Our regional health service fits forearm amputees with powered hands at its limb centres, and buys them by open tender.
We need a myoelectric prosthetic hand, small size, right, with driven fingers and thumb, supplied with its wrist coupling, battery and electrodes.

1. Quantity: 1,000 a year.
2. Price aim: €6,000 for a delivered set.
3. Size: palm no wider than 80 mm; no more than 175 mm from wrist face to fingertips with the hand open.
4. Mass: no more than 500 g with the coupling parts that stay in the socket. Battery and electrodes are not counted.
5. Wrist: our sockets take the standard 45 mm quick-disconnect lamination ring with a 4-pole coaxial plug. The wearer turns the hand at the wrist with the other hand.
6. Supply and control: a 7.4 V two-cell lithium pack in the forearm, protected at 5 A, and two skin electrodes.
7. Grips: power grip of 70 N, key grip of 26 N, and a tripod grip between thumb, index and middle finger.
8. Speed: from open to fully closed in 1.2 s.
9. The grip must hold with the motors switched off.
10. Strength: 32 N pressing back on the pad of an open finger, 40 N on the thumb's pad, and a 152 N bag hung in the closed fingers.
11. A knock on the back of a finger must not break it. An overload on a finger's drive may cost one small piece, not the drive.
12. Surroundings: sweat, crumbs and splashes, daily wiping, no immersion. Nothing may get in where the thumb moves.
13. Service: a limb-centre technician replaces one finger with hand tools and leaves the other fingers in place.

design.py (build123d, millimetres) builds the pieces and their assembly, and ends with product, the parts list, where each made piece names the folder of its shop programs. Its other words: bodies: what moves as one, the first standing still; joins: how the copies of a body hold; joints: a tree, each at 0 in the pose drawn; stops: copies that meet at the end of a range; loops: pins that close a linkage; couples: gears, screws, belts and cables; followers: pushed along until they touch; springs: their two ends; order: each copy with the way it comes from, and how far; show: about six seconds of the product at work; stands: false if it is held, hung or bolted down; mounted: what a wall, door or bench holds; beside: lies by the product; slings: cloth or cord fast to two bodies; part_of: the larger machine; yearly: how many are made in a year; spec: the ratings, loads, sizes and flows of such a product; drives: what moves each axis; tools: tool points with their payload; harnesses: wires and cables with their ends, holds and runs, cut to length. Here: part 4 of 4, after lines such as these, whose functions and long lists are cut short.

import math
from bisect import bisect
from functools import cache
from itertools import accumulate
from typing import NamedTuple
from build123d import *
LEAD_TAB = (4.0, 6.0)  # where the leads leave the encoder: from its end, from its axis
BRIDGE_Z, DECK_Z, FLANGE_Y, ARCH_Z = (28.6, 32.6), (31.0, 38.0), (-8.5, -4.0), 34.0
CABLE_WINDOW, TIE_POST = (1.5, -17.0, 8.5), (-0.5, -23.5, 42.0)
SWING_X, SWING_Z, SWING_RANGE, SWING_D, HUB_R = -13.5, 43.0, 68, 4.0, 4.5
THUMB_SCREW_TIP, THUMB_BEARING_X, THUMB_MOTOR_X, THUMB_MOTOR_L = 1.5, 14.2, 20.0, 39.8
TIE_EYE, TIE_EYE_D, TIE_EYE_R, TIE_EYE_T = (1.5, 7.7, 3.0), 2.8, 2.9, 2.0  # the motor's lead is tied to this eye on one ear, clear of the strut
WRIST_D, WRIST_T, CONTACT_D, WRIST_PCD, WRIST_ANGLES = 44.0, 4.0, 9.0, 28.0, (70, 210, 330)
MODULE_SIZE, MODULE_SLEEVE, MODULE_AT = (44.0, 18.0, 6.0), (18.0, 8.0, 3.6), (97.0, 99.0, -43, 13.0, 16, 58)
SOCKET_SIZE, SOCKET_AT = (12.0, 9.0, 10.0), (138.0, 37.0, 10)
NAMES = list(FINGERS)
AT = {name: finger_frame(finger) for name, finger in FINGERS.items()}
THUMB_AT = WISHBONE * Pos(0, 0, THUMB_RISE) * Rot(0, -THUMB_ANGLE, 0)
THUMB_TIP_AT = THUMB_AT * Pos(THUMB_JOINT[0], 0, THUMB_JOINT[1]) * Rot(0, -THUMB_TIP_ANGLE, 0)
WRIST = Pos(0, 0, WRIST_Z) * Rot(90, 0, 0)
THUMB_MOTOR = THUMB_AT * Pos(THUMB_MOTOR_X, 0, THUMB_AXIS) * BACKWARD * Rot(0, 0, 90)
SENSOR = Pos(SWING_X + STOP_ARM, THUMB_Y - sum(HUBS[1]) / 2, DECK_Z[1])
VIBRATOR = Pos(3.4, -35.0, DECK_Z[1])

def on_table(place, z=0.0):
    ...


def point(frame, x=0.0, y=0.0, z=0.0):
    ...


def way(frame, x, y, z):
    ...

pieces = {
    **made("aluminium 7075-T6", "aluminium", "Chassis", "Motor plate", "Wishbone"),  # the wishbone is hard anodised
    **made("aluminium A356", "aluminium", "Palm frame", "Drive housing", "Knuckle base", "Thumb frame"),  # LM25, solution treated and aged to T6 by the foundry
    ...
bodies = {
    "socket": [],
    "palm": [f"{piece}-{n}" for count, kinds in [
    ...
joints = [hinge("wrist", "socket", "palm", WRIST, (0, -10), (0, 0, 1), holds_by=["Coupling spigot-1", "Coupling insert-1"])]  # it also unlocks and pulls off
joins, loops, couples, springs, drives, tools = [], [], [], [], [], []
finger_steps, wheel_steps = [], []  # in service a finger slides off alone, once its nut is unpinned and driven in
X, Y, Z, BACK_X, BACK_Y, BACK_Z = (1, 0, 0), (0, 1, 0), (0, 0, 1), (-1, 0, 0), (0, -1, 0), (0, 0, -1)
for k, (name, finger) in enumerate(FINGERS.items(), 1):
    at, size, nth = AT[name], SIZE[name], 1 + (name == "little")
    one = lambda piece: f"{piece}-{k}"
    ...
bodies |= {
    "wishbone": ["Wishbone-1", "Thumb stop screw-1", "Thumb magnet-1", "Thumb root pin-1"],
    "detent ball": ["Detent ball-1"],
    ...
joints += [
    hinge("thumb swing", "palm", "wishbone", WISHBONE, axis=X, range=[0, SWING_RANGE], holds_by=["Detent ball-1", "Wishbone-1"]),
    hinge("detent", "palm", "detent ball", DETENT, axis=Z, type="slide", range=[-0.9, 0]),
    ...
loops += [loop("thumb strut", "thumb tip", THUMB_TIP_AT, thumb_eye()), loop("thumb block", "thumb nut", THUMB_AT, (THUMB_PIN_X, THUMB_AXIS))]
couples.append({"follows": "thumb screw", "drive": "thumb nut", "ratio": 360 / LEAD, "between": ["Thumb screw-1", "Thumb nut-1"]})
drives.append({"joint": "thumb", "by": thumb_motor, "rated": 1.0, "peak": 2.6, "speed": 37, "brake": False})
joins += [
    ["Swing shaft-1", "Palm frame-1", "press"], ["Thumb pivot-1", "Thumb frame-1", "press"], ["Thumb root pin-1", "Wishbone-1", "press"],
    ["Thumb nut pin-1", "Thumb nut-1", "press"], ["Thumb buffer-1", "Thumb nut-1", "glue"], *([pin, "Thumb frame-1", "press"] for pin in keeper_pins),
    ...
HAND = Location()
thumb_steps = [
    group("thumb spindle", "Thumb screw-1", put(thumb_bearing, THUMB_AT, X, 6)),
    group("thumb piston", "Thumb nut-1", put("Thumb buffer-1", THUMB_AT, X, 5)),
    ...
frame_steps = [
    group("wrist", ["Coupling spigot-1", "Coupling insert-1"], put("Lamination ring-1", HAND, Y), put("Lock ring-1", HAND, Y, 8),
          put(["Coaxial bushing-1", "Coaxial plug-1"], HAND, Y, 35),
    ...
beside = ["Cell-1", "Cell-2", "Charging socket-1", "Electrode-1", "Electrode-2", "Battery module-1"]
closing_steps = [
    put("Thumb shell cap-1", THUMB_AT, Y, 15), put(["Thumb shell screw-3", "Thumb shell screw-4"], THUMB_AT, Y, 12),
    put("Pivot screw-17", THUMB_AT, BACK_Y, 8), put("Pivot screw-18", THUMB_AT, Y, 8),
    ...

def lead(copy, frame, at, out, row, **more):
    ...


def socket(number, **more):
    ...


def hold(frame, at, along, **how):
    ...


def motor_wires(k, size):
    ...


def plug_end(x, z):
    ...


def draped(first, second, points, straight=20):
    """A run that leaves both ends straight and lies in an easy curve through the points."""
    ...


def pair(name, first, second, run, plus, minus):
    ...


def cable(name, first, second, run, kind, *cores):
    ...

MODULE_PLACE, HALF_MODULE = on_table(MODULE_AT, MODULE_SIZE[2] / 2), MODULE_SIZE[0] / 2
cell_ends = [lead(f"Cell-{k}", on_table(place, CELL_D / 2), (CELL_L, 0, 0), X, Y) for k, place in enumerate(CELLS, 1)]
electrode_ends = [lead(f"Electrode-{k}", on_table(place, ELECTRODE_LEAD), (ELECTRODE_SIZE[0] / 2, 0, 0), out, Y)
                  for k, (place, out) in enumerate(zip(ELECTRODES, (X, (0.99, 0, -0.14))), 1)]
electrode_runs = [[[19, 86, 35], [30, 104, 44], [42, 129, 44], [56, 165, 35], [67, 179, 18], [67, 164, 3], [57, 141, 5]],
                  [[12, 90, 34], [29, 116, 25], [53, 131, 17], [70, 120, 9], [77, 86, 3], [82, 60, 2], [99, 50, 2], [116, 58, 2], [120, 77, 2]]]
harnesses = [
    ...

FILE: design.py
    {"name": "Thumb motor", "after": "Board screw-1", "wires": motor_wires(5, "AWG32 silicone"),
     "ends": {"motor": lead("Thumb gearmotor-1", THUMB_MOTOR, (LEAD_TAB[1], 0, LEAD_TAB[0] - THUMB_MOTOR_L), Z, Y), "board": socket(5)},
     "holds": {"thumb": hold(THUMB_AT * Pos(*TIE_EYE), (0, 1.7, TIE_EYE_T + 1.4), X, tie="Thumb frame-1"),
               "deck": hold(HAND, (TIE_POST[0] + 1.0, TIE_POST[1] + 3.2, DECK_Z[1] + 2.6), Z, tie="Palm frame-1")},
     "runs": [["motor", 55.5, "thumb", 42, [-4, -14, 55], [-2, -13, 49], "deck", 33, [1.5, -15, 31], [3.5, -13.5, 22], "board"]]},
    {"name": "Sensor and vibrator", "after": "Board screw-1",
     "ends": {"sensor": lead("Thumb sensor-1", SENSOR, (1.5, 0, 0.9), X, Y), "vibrator": lead("Vibrator-1", VIBRATOR, (0, 4, 1.3), Y, X), "board": socket(6)},
     "holds": {"deck": hold(HAND, (4.2, -23.5, DECK_Z[1] + 1.1), Y, by="glue", on="Palm frame-1")},
     "runs": [["sensor", 12, "deck", 35, [4.5, -17, 36], [1, -13.5, 26], "board"], ["vibrator", 8, "deck"]],
     "wires": [[net, end, f"board.{pin}", f"AWG32 PTFE {colour}", 0.07] for net, end, pin, colour in
               [("+3V3", "sensor.1", 1, "brown"), ("GND", "sensor.2", 2, "blue"), ("OPPOSED", "sensor.3", 3, "white"),
                ("+3V3", "vibrator.1", 4, "red"), ("BUZZ", "vibrator.2", 5, "black")]]},
    {"name": "Wrist", "after": "Board screw-1", "runs": [["rings", 21, "board"]],
     "ends": {"rings": lead("Coaxial bushing-1", WRIST, (0, 0, WRIST_T + 1), Z, X), "board": socket(7)},
     "wires": [[net, f"rings.{pin}", f"board.{pin}", f"AWG28 PTFE {colour}", amps] for pin, (net, colour, amps) in
               enumerate([*[("VBAT", "red", 1)] * 4, *[("GND", "black", 1)] * 4, ("EMG1", "white", 0.01), ("EMG2", "green", 0.01)], 1)]},
    pair("Battery", plug_end(6, 3), lead("Battery module-1", MODULE_PLACE, (-HALF_MODULE - MODULE_SLEEVE[0], 0, 0), BACK_X, Y),
         [128, [10, 66, 31], [22, 93, 26], [38, 122, 30], [51, 133, 31], [61, 129, 28]], "PACK", "GND"),
    pair("First cell", cell_ends[0], lead("Battery module-1", MODULE_PLACE, (HALF_MODULE - 8, MODULE_SIZE[1] / 2, 0), Y, X),
         [100, [138, 34, 20], [137, 60, 27], [128, 85, 29], [116, 92, 26]], "CELL2", "CELL1"),
    pair("Second cell", cell_ends[1], lead("Battery module-1", MODULE_PLACE, (0, -MODULE_SIZE[1] / 2, 2), (0, -0.8, 0.6), X),
         [114, [126, 26, 12], [121, 42, 17], [105, 59, 19], [88, 74, 14], [85, 88, 7]], "CELL1", "CELL0"),
    cable("Power button", plug_end(3, -2), lead("Charging socket-1", on_table(SOCKET_AT, SOCKET_SIZE[2] / 2), (-SOCKET_SIZE[0] / 2, 0, 0), BACK_X, Y),
          ["a", 165, [12, 64, 20], [28, 65, 16], [47, 73, 18], [68, 68, 17], [88, 62, 11], [105, 48, 7], [121, 36, 5], "b"], "3x0.34 grey cable",
          ("PACK", "orange", 4), ("VBAT", "red", 4), ("GND", "black", 1)),
    *(cable(f"Electrode {k}", plug_end(*at), end, draped(plug_end(*at), end, run), "3x0.14 blue cable",
            ("VBAT", "red", 0.01), ("GND", "black", 0.01), (f"EMG{k}", "white", 0.01))
      for k, (at, end, run) in enumerate(zip([(9, -6), (4, 8)], electrode_ends, electrode_runs), 1)),
]


def grip(seconds, thumb, *fingers):
    return {"move": {"thumb": thumb, **dict(zip(NAMES, fingers))}, "seconds": seconds}


product = {
    "name": "Myoelectric prosthetic hand, small, right",
    "yearly": 1000,
    "pieces": pieces, "bodies": bodies, "joins": joins, "joints": joints, "loops": loops, "couples": couples, "springs": springs, "drives": drives,
    "followers": [{"joint": "detent", "between": ["Detent ball-1", "Wishbone-1"], "toward": 1}],
    "stops": [{"joint": "thumb swing", "at": 0, "between": ["Thumb stop screw-1", "Palm frame-1"]},
              {"joint": "thumb swing", "at": SWING_RANGE, "between": ["Wishbone-1", "Palm frame-1"]}],
    "slings": [["Gaiter-1", "palm", "thumb"]],  # it is buttoned to the palm shell; its cuff's bead sits in the thumb's groove and goes with it
    "harnesses": harnesses,
    "tools": [*tools, {"on": "Thumb pad-1", "at": point(THUMB_TIP_AT, 18, 0, -6), "payload_kg": 2.6}],  # a key grip of 26 N
    "order": [{"put": ["Chassis-1"]}, *finger_steps, *wheel_steps, *thumb_steps, *frame_steps, *closing_steps],
    "beside": beside, "stands": False, "mounted": ["Lamination ring-1"], "part_of": "forearm prosthesis",
    "show": [grip(1.0, 21, 33.3, 34.1, 66, 70), grip(0.9, 0, 0, 0, 0, 0), {"move": {"thumb swing": SWING_RANGE}, "seconds": 0.6},
             grip(1.0, 0, 0, 66, 66, 70), grip(0.9, 25, 55, 66, 66, 70), grip(1.0, 0, 0, 0, 0, 0), {"move": {"thumb swing": 0}, "seconds": 0.6}],
    "spec": {"grams": 526, "volts": 7.4,
             "loads": [{"on": "Long finger pad-1", "newtons": 32, "way": way(AT["index"], *BACK_Z)}, {"on": "Thumb pad-1", "newtons": 40, "way": way(THUMB_AT, *Z)}]},
}
